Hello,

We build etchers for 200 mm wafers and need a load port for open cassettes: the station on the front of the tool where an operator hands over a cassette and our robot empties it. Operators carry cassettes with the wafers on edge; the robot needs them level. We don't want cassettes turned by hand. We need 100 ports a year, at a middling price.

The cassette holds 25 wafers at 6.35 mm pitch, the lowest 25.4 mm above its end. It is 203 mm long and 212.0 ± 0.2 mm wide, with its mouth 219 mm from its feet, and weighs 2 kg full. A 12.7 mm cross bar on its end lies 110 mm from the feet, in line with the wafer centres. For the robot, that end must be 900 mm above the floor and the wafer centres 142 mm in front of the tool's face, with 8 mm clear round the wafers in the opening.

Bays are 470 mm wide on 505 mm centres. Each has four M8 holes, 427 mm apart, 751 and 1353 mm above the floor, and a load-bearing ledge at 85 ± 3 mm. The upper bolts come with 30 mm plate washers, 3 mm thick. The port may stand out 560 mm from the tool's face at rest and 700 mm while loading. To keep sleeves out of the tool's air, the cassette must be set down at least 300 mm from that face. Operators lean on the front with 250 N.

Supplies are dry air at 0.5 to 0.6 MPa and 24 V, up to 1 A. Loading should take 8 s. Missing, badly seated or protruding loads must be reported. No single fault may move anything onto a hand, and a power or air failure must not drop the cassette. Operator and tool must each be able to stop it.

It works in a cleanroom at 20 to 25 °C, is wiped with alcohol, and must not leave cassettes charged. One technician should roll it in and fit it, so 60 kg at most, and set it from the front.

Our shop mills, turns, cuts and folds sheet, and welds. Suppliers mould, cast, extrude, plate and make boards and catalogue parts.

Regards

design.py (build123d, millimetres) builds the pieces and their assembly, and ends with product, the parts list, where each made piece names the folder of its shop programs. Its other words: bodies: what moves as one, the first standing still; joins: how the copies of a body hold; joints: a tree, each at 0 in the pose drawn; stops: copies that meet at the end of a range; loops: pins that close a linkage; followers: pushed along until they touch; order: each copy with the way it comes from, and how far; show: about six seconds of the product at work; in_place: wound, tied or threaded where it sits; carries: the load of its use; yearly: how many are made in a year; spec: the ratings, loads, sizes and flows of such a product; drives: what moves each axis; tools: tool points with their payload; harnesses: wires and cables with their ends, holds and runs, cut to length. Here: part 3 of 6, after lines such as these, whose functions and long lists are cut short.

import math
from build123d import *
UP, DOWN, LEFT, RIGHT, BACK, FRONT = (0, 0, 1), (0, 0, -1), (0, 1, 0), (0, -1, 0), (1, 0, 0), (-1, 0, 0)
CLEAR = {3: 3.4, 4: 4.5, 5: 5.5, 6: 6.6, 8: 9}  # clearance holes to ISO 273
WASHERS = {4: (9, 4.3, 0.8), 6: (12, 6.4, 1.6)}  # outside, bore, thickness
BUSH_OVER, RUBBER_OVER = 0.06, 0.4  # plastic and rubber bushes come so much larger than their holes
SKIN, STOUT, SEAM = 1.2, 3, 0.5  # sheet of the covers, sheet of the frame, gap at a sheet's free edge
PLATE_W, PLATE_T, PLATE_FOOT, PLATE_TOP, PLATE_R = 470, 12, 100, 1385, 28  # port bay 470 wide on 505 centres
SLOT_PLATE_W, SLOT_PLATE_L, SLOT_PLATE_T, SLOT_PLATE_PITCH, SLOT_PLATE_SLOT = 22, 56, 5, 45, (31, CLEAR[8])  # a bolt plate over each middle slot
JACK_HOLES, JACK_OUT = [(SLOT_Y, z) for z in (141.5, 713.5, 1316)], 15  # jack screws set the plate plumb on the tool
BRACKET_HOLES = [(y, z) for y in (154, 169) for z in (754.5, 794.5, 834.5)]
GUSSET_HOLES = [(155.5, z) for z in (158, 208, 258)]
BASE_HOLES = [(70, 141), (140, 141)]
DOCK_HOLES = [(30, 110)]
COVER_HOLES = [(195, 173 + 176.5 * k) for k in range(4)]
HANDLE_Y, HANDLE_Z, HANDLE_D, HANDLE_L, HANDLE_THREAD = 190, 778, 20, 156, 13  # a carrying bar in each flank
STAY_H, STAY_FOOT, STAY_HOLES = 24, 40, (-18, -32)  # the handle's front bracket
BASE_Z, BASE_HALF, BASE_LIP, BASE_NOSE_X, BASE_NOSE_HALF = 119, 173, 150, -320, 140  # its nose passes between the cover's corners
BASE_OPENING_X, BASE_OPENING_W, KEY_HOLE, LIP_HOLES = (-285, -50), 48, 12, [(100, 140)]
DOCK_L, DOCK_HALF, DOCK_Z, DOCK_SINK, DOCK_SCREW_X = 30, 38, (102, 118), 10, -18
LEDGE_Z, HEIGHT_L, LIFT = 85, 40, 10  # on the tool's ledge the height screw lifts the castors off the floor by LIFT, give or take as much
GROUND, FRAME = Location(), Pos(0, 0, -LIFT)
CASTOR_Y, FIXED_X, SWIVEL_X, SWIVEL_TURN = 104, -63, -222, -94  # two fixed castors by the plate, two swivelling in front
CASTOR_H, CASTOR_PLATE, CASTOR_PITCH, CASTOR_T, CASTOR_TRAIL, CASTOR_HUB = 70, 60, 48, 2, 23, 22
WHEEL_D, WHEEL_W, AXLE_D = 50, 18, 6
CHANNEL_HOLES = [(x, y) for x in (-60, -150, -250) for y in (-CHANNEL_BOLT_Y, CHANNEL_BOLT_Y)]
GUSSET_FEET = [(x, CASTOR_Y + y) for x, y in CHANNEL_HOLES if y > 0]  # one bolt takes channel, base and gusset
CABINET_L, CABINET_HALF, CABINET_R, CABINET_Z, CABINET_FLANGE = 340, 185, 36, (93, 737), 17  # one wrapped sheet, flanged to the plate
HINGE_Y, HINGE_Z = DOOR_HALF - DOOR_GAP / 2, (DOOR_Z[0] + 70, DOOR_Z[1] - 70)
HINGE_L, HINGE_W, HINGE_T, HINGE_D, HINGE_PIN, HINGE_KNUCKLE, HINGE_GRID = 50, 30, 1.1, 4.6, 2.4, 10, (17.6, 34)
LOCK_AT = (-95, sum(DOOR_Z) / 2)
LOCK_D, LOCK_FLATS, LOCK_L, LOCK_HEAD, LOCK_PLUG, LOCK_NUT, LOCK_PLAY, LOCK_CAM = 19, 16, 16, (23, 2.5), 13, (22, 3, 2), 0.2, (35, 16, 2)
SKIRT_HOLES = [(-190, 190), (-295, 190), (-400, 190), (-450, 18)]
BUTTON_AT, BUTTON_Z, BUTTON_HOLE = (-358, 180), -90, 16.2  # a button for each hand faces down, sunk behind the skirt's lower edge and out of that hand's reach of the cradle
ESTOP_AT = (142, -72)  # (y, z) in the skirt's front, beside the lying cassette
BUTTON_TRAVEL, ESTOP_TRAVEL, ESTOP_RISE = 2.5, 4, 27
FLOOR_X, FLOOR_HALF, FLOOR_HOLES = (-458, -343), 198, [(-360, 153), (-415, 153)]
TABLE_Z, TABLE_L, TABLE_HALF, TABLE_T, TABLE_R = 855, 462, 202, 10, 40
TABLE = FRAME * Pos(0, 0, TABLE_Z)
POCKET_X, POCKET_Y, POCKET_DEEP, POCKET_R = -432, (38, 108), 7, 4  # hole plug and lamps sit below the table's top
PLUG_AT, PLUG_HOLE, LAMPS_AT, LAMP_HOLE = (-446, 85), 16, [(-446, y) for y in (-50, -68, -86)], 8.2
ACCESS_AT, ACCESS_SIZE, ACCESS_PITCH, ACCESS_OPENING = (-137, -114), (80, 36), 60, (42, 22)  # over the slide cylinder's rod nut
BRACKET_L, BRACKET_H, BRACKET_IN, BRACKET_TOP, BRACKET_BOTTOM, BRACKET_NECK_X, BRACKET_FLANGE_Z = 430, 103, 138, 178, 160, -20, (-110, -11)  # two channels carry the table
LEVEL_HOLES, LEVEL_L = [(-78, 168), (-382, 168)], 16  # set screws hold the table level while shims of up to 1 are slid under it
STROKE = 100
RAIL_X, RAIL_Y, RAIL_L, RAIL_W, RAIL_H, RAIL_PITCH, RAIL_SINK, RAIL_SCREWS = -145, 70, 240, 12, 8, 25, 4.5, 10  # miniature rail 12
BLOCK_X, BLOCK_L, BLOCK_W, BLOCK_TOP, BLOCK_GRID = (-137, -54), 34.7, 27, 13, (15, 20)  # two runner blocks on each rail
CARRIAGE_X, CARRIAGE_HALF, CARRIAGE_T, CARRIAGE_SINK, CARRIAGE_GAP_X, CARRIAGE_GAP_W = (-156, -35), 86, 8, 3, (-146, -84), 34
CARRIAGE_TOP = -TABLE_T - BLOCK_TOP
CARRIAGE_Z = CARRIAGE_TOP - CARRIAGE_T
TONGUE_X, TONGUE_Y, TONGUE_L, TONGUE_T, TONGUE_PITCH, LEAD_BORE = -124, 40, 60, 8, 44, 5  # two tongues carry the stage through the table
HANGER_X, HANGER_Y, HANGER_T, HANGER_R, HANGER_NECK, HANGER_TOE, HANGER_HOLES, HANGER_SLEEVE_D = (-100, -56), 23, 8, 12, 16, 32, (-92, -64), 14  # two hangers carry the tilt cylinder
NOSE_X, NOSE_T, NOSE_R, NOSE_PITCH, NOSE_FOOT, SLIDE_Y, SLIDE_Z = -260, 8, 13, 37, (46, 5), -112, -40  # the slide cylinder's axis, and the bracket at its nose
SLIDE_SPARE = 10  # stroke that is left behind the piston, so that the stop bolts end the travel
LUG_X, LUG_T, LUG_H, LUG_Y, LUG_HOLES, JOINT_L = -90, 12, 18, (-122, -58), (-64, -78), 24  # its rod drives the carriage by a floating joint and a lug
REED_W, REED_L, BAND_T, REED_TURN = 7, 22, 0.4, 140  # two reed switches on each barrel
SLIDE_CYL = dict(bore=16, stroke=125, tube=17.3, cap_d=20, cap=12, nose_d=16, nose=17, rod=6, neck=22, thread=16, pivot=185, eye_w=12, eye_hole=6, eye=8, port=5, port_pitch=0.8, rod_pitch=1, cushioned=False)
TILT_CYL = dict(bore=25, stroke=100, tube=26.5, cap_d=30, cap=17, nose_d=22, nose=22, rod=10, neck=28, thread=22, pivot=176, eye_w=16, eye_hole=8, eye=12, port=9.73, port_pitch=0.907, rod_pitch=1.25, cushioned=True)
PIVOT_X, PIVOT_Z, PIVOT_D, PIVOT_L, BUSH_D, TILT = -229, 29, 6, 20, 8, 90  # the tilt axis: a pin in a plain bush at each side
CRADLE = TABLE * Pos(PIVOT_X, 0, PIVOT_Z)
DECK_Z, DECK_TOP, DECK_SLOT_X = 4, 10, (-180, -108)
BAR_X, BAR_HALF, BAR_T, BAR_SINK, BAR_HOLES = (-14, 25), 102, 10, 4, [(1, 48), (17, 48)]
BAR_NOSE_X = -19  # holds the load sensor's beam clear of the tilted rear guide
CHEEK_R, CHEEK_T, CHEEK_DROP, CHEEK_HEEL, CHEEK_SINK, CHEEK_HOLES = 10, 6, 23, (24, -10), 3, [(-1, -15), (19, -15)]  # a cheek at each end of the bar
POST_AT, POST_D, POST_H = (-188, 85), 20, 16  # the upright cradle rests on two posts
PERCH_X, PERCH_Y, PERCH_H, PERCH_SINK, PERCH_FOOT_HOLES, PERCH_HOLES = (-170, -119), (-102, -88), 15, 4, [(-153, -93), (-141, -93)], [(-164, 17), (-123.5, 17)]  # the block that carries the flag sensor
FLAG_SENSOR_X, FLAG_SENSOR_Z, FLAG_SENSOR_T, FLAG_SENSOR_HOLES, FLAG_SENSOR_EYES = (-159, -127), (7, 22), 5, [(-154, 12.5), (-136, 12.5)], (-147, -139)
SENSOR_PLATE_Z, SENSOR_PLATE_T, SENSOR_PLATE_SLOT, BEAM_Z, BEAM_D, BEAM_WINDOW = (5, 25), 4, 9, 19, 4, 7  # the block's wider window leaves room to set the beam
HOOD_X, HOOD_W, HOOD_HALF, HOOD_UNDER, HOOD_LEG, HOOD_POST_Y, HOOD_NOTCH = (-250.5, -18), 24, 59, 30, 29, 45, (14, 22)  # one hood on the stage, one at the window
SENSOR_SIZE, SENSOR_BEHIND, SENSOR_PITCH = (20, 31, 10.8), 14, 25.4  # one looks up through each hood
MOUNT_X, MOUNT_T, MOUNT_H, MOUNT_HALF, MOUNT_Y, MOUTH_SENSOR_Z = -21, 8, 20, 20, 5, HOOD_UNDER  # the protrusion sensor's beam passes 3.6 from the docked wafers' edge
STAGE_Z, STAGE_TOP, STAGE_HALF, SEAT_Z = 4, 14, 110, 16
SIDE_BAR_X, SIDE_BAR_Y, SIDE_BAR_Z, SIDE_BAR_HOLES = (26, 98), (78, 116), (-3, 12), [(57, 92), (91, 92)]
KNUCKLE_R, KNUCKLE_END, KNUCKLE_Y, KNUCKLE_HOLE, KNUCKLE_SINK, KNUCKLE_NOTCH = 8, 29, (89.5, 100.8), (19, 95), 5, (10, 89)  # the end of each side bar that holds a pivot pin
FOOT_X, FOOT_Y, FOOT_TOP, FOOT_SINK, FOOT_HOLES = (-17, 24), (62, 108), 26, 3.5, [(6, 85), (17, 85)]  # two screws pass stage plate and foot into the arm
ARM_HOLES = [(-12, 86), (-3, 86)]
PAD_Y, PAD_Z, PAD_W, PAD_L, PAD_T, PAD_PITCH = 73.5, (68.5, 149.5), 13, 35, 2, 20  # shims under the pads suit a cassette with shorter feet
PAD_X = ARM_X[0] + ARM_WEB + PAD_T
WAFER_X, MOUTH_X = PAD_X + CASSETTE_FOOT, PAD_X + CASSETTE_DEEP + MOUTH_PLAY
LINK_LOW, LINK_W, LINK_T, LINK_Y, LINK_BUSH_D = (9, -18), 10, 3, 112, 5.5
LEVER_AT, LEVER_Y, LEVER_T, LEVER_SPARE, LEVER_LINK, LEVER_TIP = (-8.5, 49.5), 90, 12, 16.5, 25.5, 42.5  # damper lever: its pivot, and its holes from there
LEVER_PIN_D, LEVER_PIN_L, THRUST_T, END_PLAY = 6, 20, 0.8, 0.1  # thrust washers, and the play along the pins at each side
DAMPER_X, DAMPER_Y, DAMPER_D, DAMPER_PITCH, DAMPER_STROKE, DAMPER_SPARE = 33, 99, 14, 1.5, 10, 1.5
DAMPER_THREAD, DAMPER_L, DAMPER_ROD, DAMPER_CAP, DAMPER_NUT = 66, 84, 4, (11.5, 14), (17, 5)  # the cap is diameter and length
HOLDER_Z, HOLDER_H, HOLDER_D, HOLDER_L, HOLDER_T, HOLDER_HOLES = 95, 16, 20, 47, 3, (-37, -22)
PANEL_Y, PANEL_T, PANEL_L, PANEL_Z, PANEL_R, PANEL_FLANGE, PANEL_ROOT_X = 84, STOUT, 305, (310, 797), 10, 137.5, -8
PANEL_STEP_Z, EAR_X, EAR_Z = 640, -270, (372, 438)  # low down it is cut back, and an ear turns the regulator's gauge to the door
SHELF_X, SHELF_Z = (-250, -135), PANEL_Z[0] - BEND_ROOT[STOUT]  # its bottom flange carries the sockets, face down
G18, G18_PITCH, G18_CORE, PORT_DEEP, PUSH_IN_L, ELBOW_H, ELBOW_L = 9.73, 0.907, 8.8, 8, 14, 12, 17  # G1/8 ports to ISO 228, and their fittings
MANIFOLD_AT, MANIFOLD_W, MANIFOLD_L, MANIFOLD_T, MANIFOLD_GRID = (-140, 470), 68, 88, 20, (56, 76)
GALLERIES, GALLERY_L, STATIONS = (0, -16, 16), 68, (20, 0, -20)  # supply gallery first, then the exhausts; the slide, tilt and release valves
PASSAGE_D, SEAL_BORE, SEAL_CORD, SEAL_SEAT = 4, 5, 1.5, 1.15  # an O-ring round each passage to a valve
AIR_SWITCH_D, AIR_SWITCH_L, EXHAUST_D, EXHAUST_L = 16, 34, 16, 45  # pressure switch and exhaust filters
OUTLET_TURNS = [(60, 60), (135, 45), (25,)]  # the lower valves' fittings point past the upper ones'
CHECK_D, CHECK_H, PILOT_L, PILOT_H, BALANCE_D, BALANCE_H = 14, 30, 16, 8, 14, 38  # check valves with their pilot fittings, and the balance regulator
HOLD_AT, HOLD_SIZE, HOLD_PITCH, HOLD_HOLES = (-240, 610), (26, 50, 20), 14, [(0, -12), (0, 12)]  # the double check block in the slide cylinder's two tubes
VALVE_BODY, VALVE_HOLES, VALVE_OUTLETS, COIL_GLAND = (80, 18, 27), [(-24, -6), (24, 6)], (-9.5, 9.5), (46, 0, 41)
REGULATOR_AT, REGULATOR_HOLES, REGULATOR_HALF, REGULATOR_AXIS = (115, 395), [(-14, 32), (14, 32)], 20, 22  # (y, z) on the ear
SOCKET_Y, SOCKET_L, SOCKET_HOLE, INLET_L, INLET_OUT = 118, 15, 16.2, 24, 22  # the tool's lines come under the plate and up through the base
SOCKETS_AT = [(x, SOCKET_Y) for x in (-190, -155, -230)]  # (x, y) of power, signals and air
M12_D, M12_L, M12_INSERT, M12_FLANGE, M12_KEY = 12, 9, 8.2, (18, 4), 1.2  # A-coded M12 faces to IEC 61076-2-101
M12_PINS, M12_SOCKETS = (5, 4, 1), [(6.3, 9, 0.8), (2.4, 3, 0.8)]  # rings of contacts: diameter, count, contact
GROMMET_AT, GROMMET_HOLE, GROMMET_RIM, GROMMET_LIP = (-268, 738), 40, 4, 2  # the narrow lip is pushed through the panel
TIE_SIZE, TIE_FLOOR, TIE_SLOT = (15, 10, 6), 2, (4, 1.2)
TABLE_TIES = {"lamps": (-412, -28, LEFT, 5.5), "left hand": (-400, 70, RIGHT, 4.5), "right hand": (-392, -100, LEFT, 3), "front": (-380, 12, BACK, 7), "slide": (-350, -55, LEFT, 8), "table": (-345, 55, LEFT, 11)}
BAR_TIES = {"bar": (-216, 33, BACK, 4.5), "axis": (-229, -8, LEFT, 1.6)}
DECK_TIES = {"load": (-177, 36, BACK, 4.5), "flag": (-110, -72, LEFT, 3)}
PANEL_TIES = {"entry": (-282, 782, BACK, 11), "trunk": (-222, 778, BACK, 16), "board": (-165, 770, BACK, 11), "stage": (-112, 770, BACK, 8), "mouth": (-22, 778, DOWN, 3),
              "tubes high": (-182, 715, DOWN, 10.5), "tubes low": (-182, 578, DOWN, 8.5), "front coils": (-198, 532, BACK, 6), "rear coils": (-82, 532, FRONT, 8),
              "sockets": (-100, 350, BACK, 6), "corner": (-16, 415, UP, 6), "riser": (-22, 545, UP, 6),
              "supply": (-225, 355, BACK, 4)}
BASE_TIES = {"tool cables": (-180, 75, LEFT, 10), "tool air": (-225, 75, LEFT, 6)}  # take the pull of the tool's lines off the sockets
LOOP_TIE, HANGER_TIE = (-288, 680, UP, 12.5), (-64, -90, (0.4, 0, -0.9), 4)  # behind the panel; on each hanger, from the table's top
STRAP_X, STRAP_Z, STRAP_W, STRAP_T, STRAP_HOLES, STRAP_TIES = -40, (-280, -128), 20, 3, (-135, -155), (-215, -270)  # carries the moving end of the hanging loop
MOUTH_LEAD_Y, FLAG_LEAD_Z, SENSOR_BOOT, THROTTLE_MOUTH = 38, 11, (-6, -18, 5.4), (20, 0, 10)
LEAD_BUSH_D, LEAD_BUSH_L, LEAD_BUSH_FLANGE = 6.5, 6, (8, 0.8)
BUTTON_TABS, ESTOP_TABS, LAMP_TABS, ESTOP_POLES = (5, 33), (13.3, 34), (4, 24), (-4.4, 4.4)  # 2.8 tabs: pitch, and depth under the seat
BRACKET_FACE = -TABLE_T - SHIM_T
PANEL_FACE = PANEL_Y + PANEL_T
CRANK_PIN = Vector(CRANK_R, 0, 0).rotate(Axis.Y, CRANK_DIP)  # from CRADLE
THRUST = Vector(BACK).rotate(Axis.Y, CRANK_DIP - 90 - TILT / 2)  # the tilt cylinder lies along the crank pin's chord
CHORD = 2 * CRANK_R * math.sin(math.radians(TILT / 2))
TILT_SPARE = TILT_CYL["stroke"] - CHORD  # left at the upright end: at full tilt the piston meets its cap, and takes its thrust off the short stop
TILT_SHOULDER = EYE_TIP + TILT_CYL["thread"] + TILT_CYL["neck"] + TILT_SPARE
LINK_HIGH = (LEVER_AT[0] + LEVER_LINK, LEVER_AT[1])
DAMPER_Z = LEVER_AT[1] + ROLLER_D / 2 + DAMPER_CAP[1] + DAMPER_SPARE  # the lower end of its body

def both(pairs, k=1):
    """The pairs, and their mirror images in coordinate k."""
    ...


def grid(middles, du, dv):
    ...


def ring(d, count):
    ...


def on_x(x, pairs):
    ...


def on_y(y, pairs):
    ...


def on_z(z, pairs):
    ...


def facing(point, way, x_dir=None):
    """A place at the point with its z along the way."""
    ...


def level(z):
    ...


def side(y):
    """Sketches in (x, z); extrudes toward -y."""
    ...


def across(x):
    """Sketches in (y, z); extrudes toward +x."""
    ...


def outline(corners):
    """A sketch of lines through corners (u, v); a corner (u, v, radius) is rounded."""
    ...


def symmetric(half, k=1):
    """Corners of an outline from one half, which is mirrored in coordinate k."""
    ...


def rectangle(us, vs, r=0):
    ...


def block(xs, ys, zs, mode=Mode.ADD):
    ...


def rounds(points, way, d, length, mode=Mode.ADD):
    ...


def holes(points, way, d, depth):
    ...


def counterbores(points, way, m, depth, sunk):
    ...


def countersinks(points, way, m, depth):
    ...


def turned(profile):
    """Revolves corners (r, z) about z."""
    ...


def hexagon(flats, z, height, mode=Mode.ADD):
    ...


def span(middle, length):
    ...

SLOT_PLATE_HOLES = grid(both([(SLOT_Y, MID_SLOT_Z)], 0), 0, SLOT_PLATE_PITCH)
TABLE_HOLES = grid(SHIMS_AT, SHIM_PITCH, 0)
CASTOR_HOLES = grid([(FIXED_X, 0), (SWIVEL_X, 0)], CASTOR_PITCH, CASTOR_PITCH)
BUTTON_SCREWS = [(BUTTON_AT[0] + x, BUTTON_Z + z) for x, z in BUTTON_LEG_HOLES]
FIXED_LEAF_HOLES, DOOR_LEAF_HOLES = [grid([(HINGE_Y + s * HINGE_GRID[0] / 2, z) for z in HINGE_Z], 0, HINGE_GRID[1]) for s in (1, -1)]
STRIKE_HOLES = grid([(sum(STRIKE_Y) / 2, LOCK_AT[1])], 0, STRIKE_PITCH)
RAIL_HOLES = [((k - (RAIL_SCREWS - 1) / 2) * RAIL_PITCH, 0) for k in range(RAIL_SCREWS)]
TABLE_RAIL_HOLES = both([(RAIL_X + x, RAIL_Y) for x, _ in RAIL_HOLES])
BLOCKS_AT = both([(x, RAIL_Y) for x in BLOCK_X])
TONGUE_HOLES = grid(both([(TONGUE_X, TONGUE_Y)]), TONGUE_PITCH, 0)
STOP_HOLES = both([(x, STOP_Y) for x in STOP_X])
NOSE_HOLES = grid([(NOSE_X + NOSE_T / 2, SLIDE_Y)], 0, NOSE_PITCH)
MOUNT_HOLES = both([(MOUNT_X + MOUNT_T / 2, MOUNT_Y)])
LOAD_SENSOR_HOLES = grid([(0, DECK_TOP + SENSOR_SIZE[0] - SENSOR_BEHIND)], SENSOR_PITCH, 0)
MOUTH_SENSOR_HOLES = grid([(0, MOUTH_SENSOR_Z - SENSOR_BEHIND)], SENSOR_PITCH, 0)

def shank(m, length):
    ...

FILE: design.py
def make_lead_bush():
    (flange, t), r = LEAD_BUSH_FLANGE, (LEAD_BUSH_D + RUBBER_OVER) / 2
    with BuildPart() as bush:
        turned([(LEAD_BORE / 2, t, t), (flange / 2, t), (flange / 2, 0), (r, 0), (r, -LEAD_BUSH_L), (LEAD_BORE / 2, -LEAD_BUSH_L)])
    return bush.part


def make_o_ring():
    with BuildPart() as seal:
        Torus((SEAL_BORE + SEAL_CORD) / 2, SEAL_CORD / 2)
    return seal.part


def make_tie_mount():
    """The bundle lies on it along x; the tie passes through the slot, over the screw's head."""
    long, wide, high = TIE_SIZE
    with BuildPart() as mount:
        extrude(rectangle(span(0, long), span(0, wide), 2), high)
        counterbores([(0, 0, high)], DOWN, 3, high, high - TIE_FLOOR)
        block(span(0, TIE_SLOT[0]), span(0, wide), (high - 1 - TIE_SLOT[1], high - 1), Mode.SUBTRACT)
    return mount.part


# ======== Bought units

def castor_top():
    extrude(level(-CASTOR_T) * rectangle(span(0, CASTOR_PLATE), span(0, CASTOR_PLATE), 5), CASTOR_T)
    holes(on_z(0, grid([(0, 0)], CASTOR_PITCH, CASTOR_PITCH)), DOWN, 6.4, CASTOR_T)


def castor_legs(top, trail):
    z, out = WHEEL_D / 2 - CASTOR_H, CASTOR_HUB / 2 + CASTOR_T
    for y in (out, -CASTOR_HUB / 2):
        extrude(side(y) * outline([(-17, top), (17, top), (9 - trail, z - 8, 7), (-11 - trail * 1.1, z - 8, 7)]), CASTOR_T)
    rounds([(-trail, -out, z)], LEFT, AXLE_D, 2 * out)
    rounds([(-trail, out, z), (-trail, -out - 3, z)], LEFT, 10, 3)


def make_fixed_castor():
    with BuildPart() as bracket:
        castor_top()
        castor_legs(-CASTOR_T, 0)
    return bracket.part


def make_swivel_plate():
    with BuildPart() as plate:
        castor_top()
        turned([(0, -2), (14.5, -2), (18.5, -5.8), (4, -5.8), (4, -12.2), (6, -12.2), (4, -14), (0, -14)])  # upper race and king pin
    return plate.part


def make_swivel_fork():
    with BuildPart() as fork:
        turned([(4.1, -6), (18.5, -6), (22, -10), (22, -12), (4.1, -12)])
        castor_legs(-12, CASTOR_TRAIL)
    return fork.part


def make_wheel():
    r, w, hub, bore = WHEEL_D / 2, WHEEL_W / 2, CASTOR_HUB / 2 - 0.2, AXLE_D / 2 + 0.1
    with BuildPart() as wheel:
        turned(symmetric([(bore, hub), (7, hub), (7, 4), (18.5, 4), (18.5, w), (r, w, 4)]))
    return wheel.part


def rail_section(play):
    w, h = RAIL_W / 2 + play, RAIL_H
    half = [(w, -play), (w, 0.45 * h), (w - 1, 0.58 * h), (w - 1, 0.68 * h), (w, 0.8 * h), (w, h + play)]
    return outline(half + [(-y, z) for y, z in reversed(half)])


def make_rail():
    with BuildPart() as rail:
        extrude(across(-RAIL_L / 2) * rail_section(0), RAIL_L)
        holes(on_z(RAIL_H, RAIL_HOLES), DOWN, 3.5, RAIL_H)
        holes(on_z(RAIL_H, RAIL_HOLES), DOWN, 6, RAIL_SINK)
    return rail.part


def make_rail_block():
    with BuildPart() as runner:
        block(span(0, 21.7), span(0, BLOCK_W), (3, BLOCK_TOP))
        block(span(0, BLOCK_L), span(0, BLOCK_W - 1), (3, BLOCK_TOP - 0.5))  # end caps and wipers
        extrude(across(-BLOCK_L / 2) * rail_section(0.05), BLOCK_L, mode=Mode.SUBTRACT)
        holes(on_z(BLOCK_TOP, grid([(0, 0)], *BLOCK_GRID)), DOWN, 3, 3.5)
    return runner.part


def ports(c):
    return [(0, c["cap_d"] / 2, z) for z in (-c["cap"] / 2, c["eye"] - c["pivot"] + c["cap"] / 2)]


def make_cylinder(c):
    """The shoulder behind the nose lies on z = 0; the ports face +y."""
    end, cap, r, tube, eye = c["eye"] - c["pivot"], c["cap"], c["cap_d"] / 2, c["tube"] / 2, c["eye"]
    with BuildPart() as barrel:
        turned([(0, c["nose"]), (c["nose_d"] / 2, c["nose"]), (c["nose_d"] / 2, 0), (r, 0), (r, -cap), (tube, -cap), (tube, end + cap), (r, end + cap), (r, end), (0, end)])
        extrude(across(-c["eye_w"] / 2) * outline([(-eye, end), (-eye, end - 2 * eye, eye), (eye, end - 2 * eye, eye), (eye, end)]), c["eye_w"])
        holes([(-c["eye_w"] / 2, 0, -c["pivot"])], BACK, c["eye_hole"], c["eye_w"])
        holes([(0, 0, -cap)], DOWN, c["bore"], -end - 2 * cap)
        holes([(0, 0, -cap)], UP, c["rod"] + 0.1, cap + c["nose"])
        holes(ports(c), RIGHT, c["port"], 5)
        for (x, y, z), inward in zip(ports(c), (DOWN, UP)):
            holes([(x, y - 5, z)], inward, 2, cap / 2)
            if c["cushioned"]:  # a sunk needle screw sets the air cushion of the last 17 of stroke; both face the cabinet's empty side
                holes([(-r, 0, z)], BACK, 5, 1.5)
                block((-r, 2.5 - r), span(0, 0.8), span(z, 4), Mode.SUBTRACT)
    return barrel.part


def make_piston_rod(c):
    low, high, tip = c["eye"] - c["pivot"] + c["cap"] + 0.1, -c["cap"] - c["stroke"] - 0.1, c["neck"] + c["thread"]
    with BuildPart() as rod:
        turned([(0, low), (c["bore"] / 2 - 0.05, low), (c["bore"] / 2 - 0.05, high), (c["rod"] / 2, high), (c["rod"] / 2, tip), (0, tip)])
    return rod.part

def make_reed_switch(c):
    r = c["tube"] / 2
    with BuildPart() as switch:
        block(span(0, REED_W), (-r - REED_W, -r), span(0, REED_L))
    return switch.part


def make_switch_band(c):
    r = c["tube"] / 2
    with BuildPart() as band:
        for grown, mode in ((BAND_T, Mode.ADD), (0, Mode.SUBTRACT)):
            rounds([(0, 0, -4)], UP, 2 * (r + grown), 8, mode)
            block(span(0, REED_W + 2 * grown), (-r - REED_W - grown, 0), (-4, 4), mode)
    return band.part


def side_outlet():
    """A 4 mm tube goes in from +x, and meets the bore from the thread."""
    rounds([THROTTLE_MOUTH], FRONT, 8.5, THROTTLE_MOUTH[0])
    holes([THROTTLE_MOUTH], FRONT, 4, 13)
    holes([THROTTLE_MOUTH], FRONT, 2, THROTTLE_MOUTH[0])
    holes([(0, 0, -4)], UP, 2.5, 15.5)


def make_speed_controller():
    """One needle throttles the air that leaves the cylinder, and the other the air that enters."""
    r = SLIDE_CYL["port"] / 2
    with BuildPart() as valve:
        turned([(0, -4), (r, -4), (r, 0), (4.5, 0), (4.5, 16), (0, 16)])
        block((-10, 0), span(0, 7), (5, 15))
        rounds([(-10, 0, 4)], UP, 9, 12)
        rounds(on_z(16, [(0, 0), (-10, 0)]), UP, 4, 4)
        rounds(on_z(20, [(0, 0), (-10, 0)]), UP, 8, 5)
        side_outlet()
    return valve.part


def make_check_valve():
    """Lets air into the cylinder at all times, and out only while the M5 pilot port on top has pressure; its needle throttles both ways."""
    r = CHECK_D / 2
    with BuildPart() as valve:
        turned([(0, -4), (G18 / 2, -4), (G18 / 2, 0), (r, 0), (r, CHECK_H, 1), (0, CHECK_H)])
        rounds([(0, 0, 10)], FRONT, 4, r + 3)
        rounds([(-r - 3, 0, 10)], FRONT, 8, 5)  # throttle
        rounds([(0, 0, 21)], FRONT, 5, r + 3)  # pressed to bleed the cylinder
        side_outlet()
        holes([(0, 0, CHECK_H)], DOWN, 5, 5)
    return valve.part


def make_check_block():
    """Two lines pass from the valve at -y to the cylinder at +y; each lets air back only while the other has pressure."""
    wide, long, high = HOLD_SIZE
    with BuildPart() as checks:
        extrude(rectangle(span(0, wide), span(0, long), 1), high)
        for s, way in ((1, RIGHT), (-1, LEFT)):
            mouths = on_y(s * long / 2, grid([(0, high / 2)], HOLD_PITCH, 0))
            holes(mouths, way, 4, 13)
            holes(mouths, way, 2.5, long / 2)
        holes(on_z(0, HOLD_HOLES), UP, 3.3, high)
        rounds([(wide / 2, 0, high / 2)], BACK, 6, 4)  # pressed to bleed the cylinder
    return checks.part


def make_pilot_fitting(*ends):
    """An elbow or a tee on an M5 thread; 4 mm tubes go in at these ends along x."""
    with BuildPart() as fitting:
        turned([(0, -4), (2.5, -4), (2.5, 0), (5, 0), (5, PILOT_H + 5, 1), (0, PILOT_H + 5)])
        for d, length, mode in ((8.5, PILOT_L, Mode.ADD), (4, 12, Mode.SUBTRACT), (2, PILOT_L, Mode.SUBTRACT)):
            for s in ends:
                rounds([(s * PILOT_L, 0, PILOT_H)], (-s, 0, 0), d, length, mode)
        holes([(0, 0, -4)], UP, 2.5, PILOT_H + 5.5)
    return fitting.part


def make_balance_regulator():
    """Lowers the pressure behind the tilt piston until it pushes as hard as it pulls; the exhaust passes it freely."""
    r = BALANCE_D / 2
    with BuildPart() as regulator:
        turned([(0, -4), (G18 / 2, -4), (G18 / 2, 0), (r, 0), (r, BALANCE_H - 10, 1), (2.5, BALANCE_H - 10), (2.5, BALANCE_H - 5), (5, BALANCE_H - 5), (5, BALANCE_H), (0, BALANCE_H)])
        hexagon(8, BALANCE_H - 10, 2.5)  # lock nut
        side_outlet()
    return regulator.part


def make_floating_joint():
    """Its M6 stud points to -z; the piston rod screws into the other end."""
    with BuildPart() as joint:
        turned([(0, -10), (3, -10), (3, 0), (8, 0), (8, 14), (5, 14), (5, JOINT_L), (0, JOINT_L)])
        holes([(0, 0, JOINT_L)], DOWN, 6, 9)
    return joint.part


def make_stop_bolt():
    """The urethane face lies on z = 0."""
    with BuildPart() as bolt:
        turned([(0, 0), (5.5, 0, 1), (5.5, -3), (4, -3), *shank(8, 26)])
        hexagon(13, -6, 3)
    return bolt.part


def make_damper():
    """A threaded body from z = 0 up, under the knob that sets the damping."""
    r, bore, deep = DAMPER_D / 2, DAMPER_ROD / 2 + 0.05, 3 * DAMPER_STROKE
    with BuildPart() as damper:
        turned([(bore, 0), (r, 0), (r, DAMPER_THREAD), (6, DAMPER_THREAD + 1), (6, DAMPER_L - 10), (5.25, DAMPER_L - 9), (5.25, DAMPER_L, 1), (0, DAMPER_L), (0, deep), (bore, deep)])
    return damper.part


def make_damper_plunger():
    with BuildPart() as plunger:
        rounds([(0, 0, -DAMPER_CAP[1] / 2)], UP, DAMPER_ROD, DAMPER_CAP[1] / 2 + 3 * DAMPER_STROKE)
    return plunger.part


def make_damper_cap():
    r, bore, long = DAMPER_CAP[0] / 2, DAMPER_ROD / 2, DAMPER_CAP[1]
    with BuildPart() as cap:
        turned([(bore, 0), (r, 0), (r, -long, 0.5), (0, -long), (0, -long / 2), (bore, -long / 2)])
    return cap.part


def make_photo_sensor():
    """Lies on its side and looks along +x; its lead leaves toward -y."""
    deep, high, wide = SENSOR_SIZE
    with BuildPart() as sensor:
        extrude(rectangle((-deep, 0), span(0, high), 0.8), wide)
        block((-0.3, 0), span(0, 0.6 * high), span(wide / 2, 0.75 * wide), Mode.SUBTRACT)
        holes(on_z(0, grid([(-SENSOR_BEHIND, 0)], 0, SENSOR_PITCH)), UP, 3.2, wide)
        rounds([SENSOR_BOOT], LEFT, 5, 3)
    return sensor.part


def make_flag_sensor():
    with BuildPart() as sensor:
        extrude(side(0) * rectangle(FLAG_SENSOR_X, FLAG_SENSOR_Z, 1), FLAG_SENSOR_T)
        countersinks(on_y(-FLAG_SENSOR_T, FLAG_SENSOR_HOLES), LEFT, 3, FLAG_SENSOR_T)
        holes([(PIVOT_X + WAFER_X, 0, BEAM_Z)], RIGHT, 3, 0.3)  # lens
        holes([(x, -FLAG_SENSOR_T, BEAM_Z) for x in FLAG_SENSOR_EYES], LEFT, 3, 0.5)  # lamp and trimmer
    return sensor.part


def make_button_body():
    with BuildPart() as button:
        turned([(6.1, 2), (8.2, 2), (9, 1.2), (9, 0), (8, 0), (8, -15), (7, -15), (7, -26), (0, -26), (0, -3), (6.1, -3)])
        for x in (-BUTTON_TABS[0], 0, BUTTON_TABS[0]):
            block(span(x, 0.5), span(0, 2.8), (-BUTTON_TABS[1], -26))
    return button.part


def make_button_cap():
    with BuildPart() as cap:
        turned([(0, -0.5), (6, -0.5), (6, 2.3, 0.25), (0, 2.3)])
    return cap.part


def make_stop_button():
    """The emergency stop's collar seats on z = 0."""
    with BuildPart() as button:
        turned([(0, 0), (6.7, 0), (6.7, 5), (10, 5, 1.2), (10, 0), (8, 0), (8, -9.5), (6, -9.5), (6, -11.5), (6.4, -11.5), (5.5, -13.5), (0, -13.5)])
    return button.part


def make_stop_head():
    with BuildPart() as head:
        turned([(0, ESTOP_TRAVEL), (6.55, ESTOP_TRAVEL), (6.55, 13), (15, 13, 1.5), (15, ESTOP_RISE, 7), (0, ESTOP_RISE)])
    return head.part


def make_stop_contacts():
    """Clips on the button's end, once its nut is tight."""
    with BuildPart() as contacts:
        extrude(level(-15.5) * rectangle(span(0, 20), span(0, 20), 2), 6)
        block(span(0, 17.8), span(0, 17.3), (-28, -15.5))
        holes([(0, 0, -9.5)], DOWN, 12.1, 2)
        holes([(0, 0, -11.5)], DOWN, 13, 2.2)
        for x, y in grid([(0, pole) for pole in ESTOP_POLES], ESTOP_TABS[0], 0):
            block(span(x, 0.5), span(y, 2.8), (-ESTOP_TABS[1], -28))
    return contacts.part


def hinge_leaf(s, knuckles):
    """Lies on z = 0 at this side of the pin, which runs along y; the knuckles are counted from the middle."""
    r = HINGE_D / 2
    block((s * (r + 0.2), s * HINGE_W / 2), span(0, HINGE_L), (0, HINGE_T))
    for ys in (span(k * HINGE_KNUCKLE, HINGE_KNUCKLE - 0.1) for k in knuckles):
        block((0, s * HINGE_D), ys, (0, HINGE_T))
        rounds([(0, ys[0], r)], LEFT, HINGE_D, ys[1] - ys[0])
    holes(on_z(0, grid([(s * HINGE_GRID[0] / 2, 0)], 0, HINGE_GRID[1])), UP, 3.3, HINGE_T)


def make_fixed_leaf():
    with BuildPart() as leaf:
        hinge_leaf(-1, (-2, 0, 2))
        rounds([(0, -HINGE_L / 2, HINGE_D / 2)], LEFT, HINGE_PIN, HINGE_L)
    return leaf.part


def make_door_leaf():
    with BuildPart() as leaf:
        hinge_leaf(1, (-1, 1))
        holes([(0, -HINGE_L / 2, HINGE_D / 2)], LEFT, HINGE_PIN + 0.1, HINGE_L)
    return leaf.part


def make_lock_barrel():
    """Its head seats on z = 0; the flats face y."""
    with BuildPart() as barrel:
        rounds([(0, 0, 0)], DOWN, LOCK_D, LOCK_L)
        block(span(0, 2 * LOCK_D), span(0, LOCK_FLATS), (-LOCK_L, 0), Mode.INTERSECT)
        rounds([(0, 0, 0)], UP, *LOCK_HEAD)
        chamfer(barrel.edges().group_by(Axis.Z)[-1], 1)
        holes([(0, 0, LOCK_HEAD[1])], DOWN, LOCK_PLUG + 0.1, LOCK_HEAD[1] + LOCK_L)
    return barrel.part


def make_lock_nut():
    flats, high, door = LOCK_NUT
    with BuildPart() as nut:
        with BuildSketch(level(-door - high)):
            RegularPolygon(flats / 2, 6, major_radius=False)
            Circle(LOCK_D / 2 + 0.05, mode=Mode.SUBTRACT)
        extrude(amount=high)
    return nut.part


def make_lock_plug():
    """Locked, the cam points to +x."""
    (reach, wide, t), root, face = LOCK_CAM, -LOCK_L - LOCK_PLAY, LOCK_HEAD[1]
    with BuildPart() as plug:
        rounds([(0, 0, root)], UP, LOCK_PLUG, face - root)
        block(span(0, 2.3), span(0, 7.8), (face - LOCK_L, face), Mode.SUBTRACT)  # keyway
        extrude(level(root - t) * rectangle((-wide / 2, reach), span(0, wide), 3), t)
        hexagon(8, root - t, -3.5)
    return plug.part


def make_hole_plug():
    """Six barbed fingers snap behind the pocket's floor."""
    r, floor = PLUG_HOLE / 2 - 0.05, POCKET_DEEP - TABLE_T
    with BuildPart() as plug:
        turned([(0, 1.5), (10, 1.5, 1), (10, 0), (r, 0), (r, floor), (r + 0.4, floor - 0.4), (r - 0.5, -9), (r - 1.2, -9), (r - 1.2, 0), (0, 0)])
        with Locations((0, 0, -5)), PolarLocations(r, 6):
            Box(4, 1.8, 8, mode=Mode.SUBTRACT)
    return plug.part


def make_lamp():
    with BuildPart() as lamp:
        extrude(rectangle((-10, 10), (-6, 6), 1), 5)
        rounds([(0, 0, 0)], DOWN, 8, 18)
        for x in span(0, LAMP_TABS[0]):
            block(span(x, 0.5), span(0, 2.8), (-LAMP_TABS[1], -18))
    return lamp.part


def make_valve(outlets):
    """Its base seals on the manifold, z = 0; the outlets look up."""
    long, wide, tall = VALVE_BODY
    with BuildPart() as valve:
        extrude(across(-long / 2) * rectangle(span(0, wide), (0, tall), 1), long)
        holes(on_z(0, VALVE_HOLES), UP, 3.3, tall)
        holes([(x, 0, tall) for x in outlets], DOWN, G18, PORT_DEEP)
        holes([(x, 0, 0) for x in GALLERIES], UP, PASSAGE_D, PORT_DEEP)
    return valve.part


def make_valve_coil():
    """Pilot block, coil and plug; the valve's end face is x = 0."""
    with BuildPart() as coil:
        block((0, 12), span(0, 17.4), (0.5, 26.5))
        block((12, 38), span(0, 17.6), (0, 26))
        block((13, 38), span(0, 16), (26, 52))
        rounds([COIL_GLAND], FRONT, 13, 8)
        rounds([(38, 0, 13)], BACK, 12, 4)
    return coil.part


def make_push_in():
    with BuildPart() as fitting:
        turned([(1.5, -6), (G18 / 2, -6), (G18 / 2, 0), (6, 0), (6, 6), (5, 6), (5, PUSH_IN_L), (2, PUSH_IN_L), (2, 1), (1.5, 1)])
    return fitting.part


def make_push_in_elbow():
    """A 4 mm tube goes in from +x."""
    mouth = (ELBOW_L, 0, ELBOW_H)
    with BuildPart() as elbow:
        turned([(0, -6), (G18 / 2, -6), (G18 / 2, 0), (5.5, 0), (5.5, ELBOW_H + 6, 1), (0, ELBOW_H + 6)])
        hexagon(12, 0, 5)
        rounds([mouth], FRONT, 9, ELBOW_L)
        holes([mouth], FRONT, 4, 13)
        holes([mouth], FRONT, 2.5, ELBOW_L)
        holes([(0, 0, -6)], UP, 3, ELBOW_H + 8)
    return elbow.part


def make_exhaust_filter():
    r = EXHAUST_D / 2
    with BuildPart() as cartridge:
        turned([(2.5, -6), (G18 / 2, -6), (G18 / 2, 0), (6, 0), (6, 6), (r, 6), (r, EXHAUST_L, 2), (0, EXHAUST_L), (0, EXHAUST_L - 4), (2.5, EXHAUST_L - 4)])
        hexagon(13, 0, 5)
    return cartridge.part


def make_pressure_switch():
    """Its lead leaves at the top."""
    r, top = AIR_SWITCH_D / 2, AIR_SWITCH_L
    with BuildPart() as switch:
        turned([(1.5, -6), (G18 / 2, -6), (G18 / 2, 0), (6, 0), (6, 7), (r, 7), (r, top - 5, 2), (3, top - 5), (2.5, top), (0, top), (0, 4), (1.5, 4)])
        hexagon(14, 0, 6)
    return switch.part


def make_regulator():
    """Its bracket lies on z = 0; the ports run along x, the bowl hangs toward -y."""
    half, z = REGULATOR_HALF, REGULATOR_AXIS
    with BuildPart() as regulator:
        extrude(rectangle((-half, half), (-15, 40), 3), 2)
        block((-half, half), (-15, 15), span(z, 2 * half))
        rounds([(0, 15, z + 2)], LEFT, 20, 42)  # knob
        rounds([(0, -15, z)], RIGHT, 34, 62)  # filter bowl
        rounds([(0, -77, z)], RIGHT, 10, 12)  # drain
        rounds([(0, 0, z + half)], UP, 28, 14)  # gauge
        holes(on_z(0, REGULATOR_HOLES), UP, CLEAR[4], 2)
        holes([(-half, 0, z), (half - PORT_DEEP, 0, z)], BACK, G18, PORT_DEEP)
        holes([(-half, 0, z)], BACK, 4, 2 * half)
    return regulator.part


def make_power_connector():
    """M12 receptacle with pins, so that the tool's live cable has covered contacts; the flange seats on z = 0."""
    (flats, face), (circle, count, pin) = M12_FLANGE, M12_PINS
    with BuildPart() as inlet:
        hexagon(flats, 0, face)
        rounds([(0, 0, 0)], DOWN, 16, SOCKET_L)
        rounds([(0, 0, face)], UP, M12_D, M12_L)
        holes([(0, 0, face)], UP, M12_INSERT + 0.2, M12_L)
        rounds([Vector(M12_INSERT / 2, 0, face).rotate(Axis.Z, 45)], UP, M12_KEY, M12_L)
        rounds(on_z(face, ring(circle, count)), UP, pin, M12_L - 3)
    return inlet.part


def make_signal_connector():
    """M12 receptacle with sockets; the flange seats on z = 0."""
    flats, face = M12_FLANGE
    with BuildPart() as socket:
        hexagon(flats, 0, face)
        rounds([(0, 0, 0)], DOWN, 16, SOCKET_L)
        holes([(0, 0, face)], DOWN, M12_D, M12_L)
        rounds([(0, 0, face - M12_L)], UP, M12_INSERT, M12_L - 1)
        holes([(-M12_INSERT / 2, 0, face)], DOWN, M12_KEY, M12_L)
        for circle, count, contact in M12_SOCKETS:
            holes(on_z(face, ring(circle, count)), DOWN, contact, M12_L - 1)
    return socket.part


def make_air_inlet():
    """Bulkhead shut-off valve that vents the port; the 6 mm supply comes from +z, and a padlock goes through its knob."""
    with BuildPart() as inlet:
        hexagon(19, 0, 5)
        turned([(0, -INLET_L), (8, -INLET_L), (8, 18), (6.5, 18), (6.5, INLET_OUT), (0, INLET_OUT)])
        rounds([(0, 0, 12)], LEFT, 11, 12)
        block(span(0, 3), (12, 22), (6.5, INLET_OUT))  # knob
        holes([(-1.5, 17, 17)], BACK, 5, 3)
        holes([(0, 0, INLET_OUT)], DOWN, 6, 15)
        holes([(0, 0, INLET_OUT)], DOWN, 3, INLET_OUT + INLET_L)
        holes([(0, 0, -INLET_L)], UP, 4, 13)
    return inlet.part


def make_grommet():
    r, top = GROMMET_HOLE / 2, PANEL_T + 2
    with BuildPart() as grommet:
        turned([(r - GROMMET_RIM, -2, 1.5), (r, -2), (r + GROMMET_LIP, -0.5), (r + GROMMET_LIP, 0), (r, 0), (r, PANEL_T), (r + GROMMET_RIM, PANEL_T), (r + GROMMET_RIM, top), (r - GROMMET_RIM, top, 1.5)])
    return grommet.part


# ======== Places

def flanks(pairs, y):
    """Places on the cradle's left and right flank, looking outward, with their own y up."""
    return [CRADLE * facing((x, s * y, z), (0, s, 0), (-s, 0, 0)) for s in (1, -1) for x, z in pairs]


def spots(points, way, datum=FRAME):
    return [datum * facing(p, way) for p in points]


def on_panel(pair, lift=0):
    return FRAME * facing((pair[0], PANEL_FACE + lift, pair[1]), LEFT, FRONT)


def tie_on(plane, way, tie, datum=FRAME):
    """The place of a tie mount on that plane, and the diameter of its bundle."""
    u, v, along, bundle = tie
    return datum * facing(plane.from_local_coords((u, v)), way, along), bundle


def over_piston(c, out):
    """The place on a barrel of its piston's magnet, with the rod so far out."""
    return Pos(0, 0, (c["eye"] - c["pivot"] - c["stroke"]) / 2 + out)


FIXED = [Pos(FIXED_X, s * CASTOR_Y, CASTOR_H) for s in (1, -1)]
SWIVEL = [Pos(SWIVEL_X, s * CASTOR_Y, CASTOR_H) for s in (1, -1)]
FORKS = [place * Rot(Z=SWIVEL_TURN) for place in SWIVEL]
FIXED_AXLES = [place * facing((0, 0, WHEEL_D / 2 - CASTOR_H), LEFT) for place in FIXED]
SWIVEL_AXLES = [place * facing((-CASTOR_TRAIL, 0, WHEEL_D / 2 - CASTOR_H), LEFT) for place in FORKS]
SLIDE_AT = TABLE * facing((NOSE_X, SLIDE_Y, SLIDE_Z), BACK, RIGHT)
EYE_AT = CRADLE * facing(CRANK_PIN, THRUST, LEFT)
TILT_AT = EYE_AT * Pos(0, 0, -TILT_SHOULDER)
BUTTONS = spots(on_z(BUTTON_Z, both([BUTTON_AT])), DOWN, TABLE)
ESTOP = TABLE * facing((-TABLE_L, ESTOP_AT[0], ESTOP_AT[1] - TABLE_T), FRONT, UP)
HINGES = [FRAME * facing((-CABINET_L, HINGE_Y, z), FRONT, RIGHT) for z in HINGE_Z]
LOCK = FRAME * facing((-CABINET_L, *LOCK_AT), FRONT, RIGHT)
BEHIND_SKIN, BEHIND_STOUT = [facing((0, 0, -t), DOWN) for t in (SKIN, STOUT)]
LAMPS = [TABLE * Pos(*pair, -POCKET_DEEP) for pair in LAMPS_AT]
UNDER_POCKET = facing((0, 0, POCKET_DEEP - TABLE_T), DOWN)
DAMPERS, HOLDERS = [[CRADLE * Pos(DAMPER_X, s * DAMPER_Y, z) for s in (1, -1)] for z in (DAMPER_Z, HOLDER_Z)]
LINKS = [CRADLE * facing((LINK_LOW[0], s * (LINK_Y - LINK_T - END_PLAY), LINK_LOW[1]), (0, s, 0), (LINK_HIGH[0] - LINK_LOW[0], 0, LINK_HIGH[1] - LINK_LOW[1])) for s in (1, -1)]
LINK_SEATS = [place for end in (LINK_LOW, LINK_HIGH) for place in flanks([end], BAR_HALF + CHEEK_T)]
LEVERS = [CRADLE * facing((LEVER_AT[0], s * LEVER_Y, LEVER_AT[1]), (0, s, 0)) for s in (1, -1)]
MANIFOLD, HOLD, REGULATOR = on_panel(MANIFOLD_AT), on_panel(HOLD_AT), FRAME * facing((EAR_X, *REGULATOR_AT), FRONT, RIGHT)
VALVES = [MANIFOLD * Pos(0, station, MANIFOLD_T) for station in STATIONS]
COILS = [valve * Rot(Z=turn) * Pos(VALVE_BODY[0] / 2, 0) for valve, turns in zip(VALVES, ((0, 180), (0, 180), (180,))) for turn in turns]
VALVE_PORTS = [Pos(x, 0, VALVE_BODY[2]) for x in VALVE_OUTLETS]
MANIFOLD_PORTS = [facing((u, -MANIFOLD_L / 2, MANIFOLD_T / 2), RIGHT) for u in GALLERIES]
REGULATOR_PORTS = [facing((s * REGULATOR_HALF, 0, REGULATOR_AXIS), (s, 0, 0), RIGHT) for s in (-1, 1)]
AIR_SWITCH_PORT = facing((0, MANIFOLD_L / 2, MANIFOLD_T / 2), LEFT)
AIR_SWITCH, PUSH_IN, *EXHAUSTS = [MANIFOLD * port for port in (AIR_SWITCH_PORT, *MANIFOLD_PORTS)]
OUTLETS = [valve * port * Rot(Z=turn) for valve, turns in zip(VALVES, OUTLET_TURNS) for port, turn in zip(VALVE_PORTS[-len(turns):], turns)]
BALANCE = OUTLETS.pop(3)
ELBOWS = [REGULATOR * port for port in REGULATOR_PORTS] + OUTLETS
POWER, SIGNAL, INLET = [FRAME * facing(p, DOWN, RIGHT) for p in on_z(SHELF_Z, SOCKETS_AT)]
SLIDE_THROTTLES = [SLIDE_AT * facing(p, LEFT, way) for p, way in zip(ports(SLIDE_CYL), (DOWN, UP))]
TILT_THROTTLES = [TILT_AT * facing(p, LEFT, DOWN) for p in ports(TILT_CYL)]
PILOTS = [place * Pos(0, 0, CHECK_H) for place in TILT_THROTTLES]
SLIDE_SWITCHES = [SLIDE_AT * over_piston(SLIDE_CYL, SLIDE_SPARE + out) * Rot(Y=turn) for out, turn in ((STROKE, 0), (0, 180))]
TILT_SWITCHES = [TILT_AT * over_piston(TILT_CYL, TILT_SPARE + out) * Rot(Z=turn) for out, turn in ((CHORD, -REED_TURN), (0, REED_TURN))]
LOAD_SENSOR = TABLE * facing((PIVOT_X + BAR_NOSE_X - SENSOR_SIZE[2], 0, DECK_TOP + SENSOR_SIZE[0]), BACK, UP)
MOUTH_SENSOR = TABLE * facing((MOUNT_X - SENSOR_SIZE[2], 0, MOUTH_SENSOR_Z), BACK, UP)
HANGER_FACE = HANGER_Y + HANGER_T / 2
TIES = {
    "base ties": {name: tie_on(level(BASE_Z + STOUT), UP, tie) for name, tie in BASE_TIES.items()},
    "table ties": {name: tie_on(level(-TABLE_T), DOWN, tie, TABLE) for name, tie in TABLE_TIES.items()},
    "deck ties": {name: tie_on(level(z), UP, tie, TABLE) for z, mounts in ((DECK_TOP + BAR_T, BAR_TIES), (DECK_TOP, DECK_TIES)) for name, tie in mounts.items()},
    "hanger ties": {"left hanger": tie_on(side(HANGER_FACE), LEFT, HANGER_TIE, TABLE), "right hanger": tie_on(side(-HANGER_FACE), RIGHT, HANGER_TIE, TABLE),
                    "right toe": tie_on(side(-HANGER_FACE), RIGHT, (STRAP_X, STRAP_HOLES[1], DOWN, 3), TABLE),
                    "strap top": tie_on(side(HANGER_FACE), RIGHT, (STRAP_X, STRAP_TIES[0], DOWN, 5.5), TABLE),
                    "strap": tie_on(side(HANGER_FACE), RIGHT, (STRAP_X, STRAP_TIES[1], DOWN, LOOP_TIE[3]), TABLE)},
    "panel ties": {"loop": tie_on(side(PANEL_Y), RIGHT, LOOP_TIE), **{name: tie_on(side(PANEL_FACE), LEFT, tie) for name, tie in PANEL_TIES.items()}},
}
TIE_MOUNTS = {name: mount for mounts in TIES.values() for name, mount in mounts.items()}

# Each fastening: the standard part, and the places of its copies, looking the way that they come from
FASTENINGS = {
    "frame washers": ("Washer M6", spots(on_x(-STOUT, both(BASE_HOLES + GUSSET_HOLES, 0)), FRONT)),
    "frame": ("Cap screw M6x16", spots(on_x(-STOUT - WASHERS[6][2], both(BASE_HOLES + GUSSET_HOLES, 0)), FRONT)),
    "bracket washers": ("Washer M6", spots(on_x(-STOUT, both(BRACKET_HOLES, 0)), FRONT)),
    "brackets": ("Cap screw M6x16", spots(on_x(-STOUT - WASHERS[6][2], both(BRACKET_HOLES, 0)), FRONT)),
    "channel nuts": ("Nut M5", spots(on_z(BASE_Z + 2 * STOUT, both(GUSSET_FEET)) + on_z(BASE_Z + STOUT, both([(x, CASTOR_Y + y) for x, y in CHANNEL_HOLES if y < 0])), UP)),
    "channels": ("Cap screw M5x16", spots(on_z(BASE_Z - STOUT, both([(x, CASTOR_Y + y) for x, y in CHANNEL_HOLES])), DOWN)),
    "castors": ("Button screw M6x12", spots(on_z(CASTOR_H - CASTOR_T, both([(x, CASTOR_Y + y) for x, y in CASTOR_HOLES])), DOWN, GROUND)),
    "castor nuts": ("Nut M6", spots(on_z(CASTOR_H + STOUT, both([(x, CASTOR_Y + y) for x, y in CASTOR_HOLES])), UP, GROUND)),
    "dock": ("Cap screw M6x30", spots(on_x(DOCK_SINK - DOCK_L, both(DOCK_HOLES, 0)), FRONT)),
    "height": ("Height screw M10x40", spots([(DOCK_SCREW_X, 0, LEDGE_Z + HEIGHT_L)], UP, GROUND)),
    "jacks": ("Jack screw M6x25", spots(on_x(-JACK_OUT, both(JACK_HOLES, 0)), FRONT)),
    "jack washers": ("Washer M6", spots(on_x(0, both(JACK_HOLES, 0)), FRONT)),
    "jack nuts": ("Nut M6", spots(on_x(-WASHERS[6][2], both(JACK_HOLES, 0)), FRONT)),
    "slot plates": ("Cap screw M4x16", spots(on_x(-SLOT_PLATE_T, SLOT_PLATE_HOLES), FRONT)),
    "handles": ("Countersunk screw M6x25", spots(on_x(PLATE_T, both([(HANDLE_Y, HANDLE_Z)], 0)), BACK)),
    "handle ends": ("Cap screw M6x16", spots(on_x(-HANDLE_L - STOUT, both([(HANDLE_Y, HANDLE_Z)], 0)), FRONT)),
    "stay nuts": ("Nut M5", [FRAME * facing((x - HANDLE_L, s * BRACKET_IN, HANDLE_Z), (0, -s, 0)) for s in (1, -1) for x in STAY_HOLES]),
    "stays": ("Cap screw M5x12", [FRAME * facing((x - HANDLE_L, s * (BRACKET_IN + 2 * STOUT), HANDLE_Z), (0, s, 0)) for s in (1, -1) for x in STAY_HOLES]),

    "cabinet": ("Button screw M3x8", spots(on_x(-SKIN, both(COVER_HOLES, 0)), FRONT)),
    "cabinet front": ("Button screw M3x6", spots(on_x(-CABINET_L, both(LIP_HOLES, 0)), FRONT)),
    "fixed leaves": ("Button screw M3x6", spots(on_x(-CABINET_L - HINGE_T, FIXED_LEAF_HOLES), FRONT)),
    "fixed leaf nuts": ("Nut M3", spots(on_x(SKIN - CABINET_L, FIXED_LEAF_HOLES), BACK)),
    "door leaves": ("Button screw M3x6", spots(on_x(-CABINET_L - HINGE_T, DOOR_LEAF_HOLES), FRONT)),
    "door leaf nuts": ("Nut M3", spots(on_x(SKIN - CABINET_L, DOOR_LEAF_HOLES), BACK)),
    "strike": ("Button screw M3x8", spots(on_x(-CABINET_L, STRIKE_HOLES), FRONT)),
    "button brackets": ("Cap screw M3x8", [TABLE * facing((x, s * (BRACKET_IN + 2 * STOUT), z), (0, s, 0)) for s in (1, -1) for x, z in BUTTON_SCREWS]),
    "skirt": ("Button screw M3x6", spots(on_z(-TABLE_T - SKIN, both(SKIRT_HOLES)), DOWN, TABLE)),
    "floor": ("Button screw M3x6", spots(on_z(-TABLE_T - BRACKET_H - SKIN, both(FLOOR_HOLES)), DOWN, TABLE)),
    "table washers": ("Washer M4", spots(on_z(BRACKET_FACE - STOUT, both(TABLE_HOLES)), DOWN, TABLE)),
    "table": ("Cap screw M4x10", spots(on_z(BRACKET_FACE - STOUT - WASHERS[4][2], both(TABLE_HOLES)), DOWN, TABLE)),
    "level": ("Levelling screw M4x16", spots(on_z(-TABLE_T - LEVEL_L, both(LEVEL_HOLES)), DOWN, TABLE)),
    "access": ("Button screw M3x8", spots(on_z(SKIN, grid([ACCESS_AT], ACCESS_PITCH, 0)), UP, TABLE)),
    "rails": ("Cap screw M3x8", spots(on_z(-TABLE_T - RAIL_H + RAIL_SINK, TABLE_RAIL_HOLES), DOWN, TABLE)),
    "blocks": ("Cap screw M3x8", spots(on_z(CARRIAGE_Z + CARRIAGE_SINK, grid(BLOCKS_AT, *BLOCK_GRID)), DOWN, TABLE)),
    "tongues": ("Cap screw M4x16", spots(on_z(CARRIAGE_Z, TONGUE_HOLES), DOWN, TABLE)),
    "hangers": ("Cap screw M4x16", spots(on_z(CARRIAGE_TOP, both([(x, HANGER_Y) for x in HANGER_HOLES])), UP, TABLE)),
    "stops": ("Button screw M4x16", spots(on_z(0, STOP_HOLES), UP, TABLE)),
    "nose": ("Cap screw M4x10", spots(on_z(-TABLE_T - NOSE_FOOT[1], NOSE_HOLES), DOWN, TABLE)),
    "lug": ("Cap screw M4x25", spots([(LUG_X, y, CARRIAGE_Z - LUG_H) for y in LUG_HOLES], DOWN, TABLE)),
    "deck": ("Countersunk screw M4x16", spots(on_z(DECK_TOP, TONGUE_HOLES), UP, TABLE)),
    "posts": ("Countersunk screw M4x16", spots(on_z(DECK_Z, both([POST_AT])), DOWN, TABLE)),
    "bar": ("Cap screw M4x12", spots([(PIVOT_X + x, y, DECK_TOP + BAR_T - BAR_SINK) for x, y in both(BAR_HOLES)], UP, TABLE)),
    "perch": ("Cap screw M3x16", spots(on_z(DECK_TOP + PERCH_H - PERCH_SINK, PERCH_FOOT_HOLES), UP, TABLE)),
    "sensor plate": ("Button screw M3x8", spots(on_y(PERCH_Y[0] - SENSOR_PLATE_T, PERCH_HOLES), RIGHT, TABLE)),
    "flag sensor": ("Countersunk screw M3x8", spots(on_y(PERCH_Y[0] - SENSOR_PLATE_T - FLAG_SENSOR_T, FLAG_SENSOR_HOLES), RIGHT, TABLE)),
    "load sensor": ("Cap screw M3x16", spots(on_x(PIVOT_X + BAR_NOSE_X - SENSOR_SIZE[2], LOAD_SENSOR_HOLES), FRONT, TABLE)),
    "mouth sensor": ("Cap screw M3x16", spots(on_x(MOUNT_X - SENSOR_SIZE[2], MOUTH_SENSOR_HOLES), FRONT, TABLE)),
    "mount": ("Cap screw M3x25", spots(on_z(MOUNT_H, MOUNT_HOLES), UP, TABLE)),
    "hoods": ("Button screw M3x6", spots(on_z(HOOD_UNDER + SKIN, both([(x, HOOD_POST_Y) for x in HOOD_X])), UP, TABLE)),
    "cheeks": ("Cap screw M3x12", flanks(CHEEK_HOLES, BAR_HALF + CHEEK_T - CHEEK_SINK)),
    "side bars": ("Countersunk screw M4x12", spots(on_z(SIDE_BAR_Z[0], both(SIDE_BAR_HOLES)), DOWN, CRADLE)),
    "knuckles": ("Cap screw M4x25", spots(on_z(KNUCKLE_SINK - KNUCKLE_R, both([KNUCKLE_HOLE])), DOWN, CRADLE)),
    "feet": ("Cap screw M4x30", spots(on_z(STAGE_Z, both(FOOT_HOLES)), DOWN, CRADLE)),
    "arms": ("Cap screw M3x16", spots(on_z(STAGE_TOP + FOOT_SINK, both(ARM_HOLES)), DOWN, CRADLE)),
    "pads": ("Countersunk screw M3x6", spots(on_x(PAD_X, both(grid([(PAD_Y, z) for z in PAD_Z], 0, PAD_PITCH), 0)), BACK, CRADLE)),
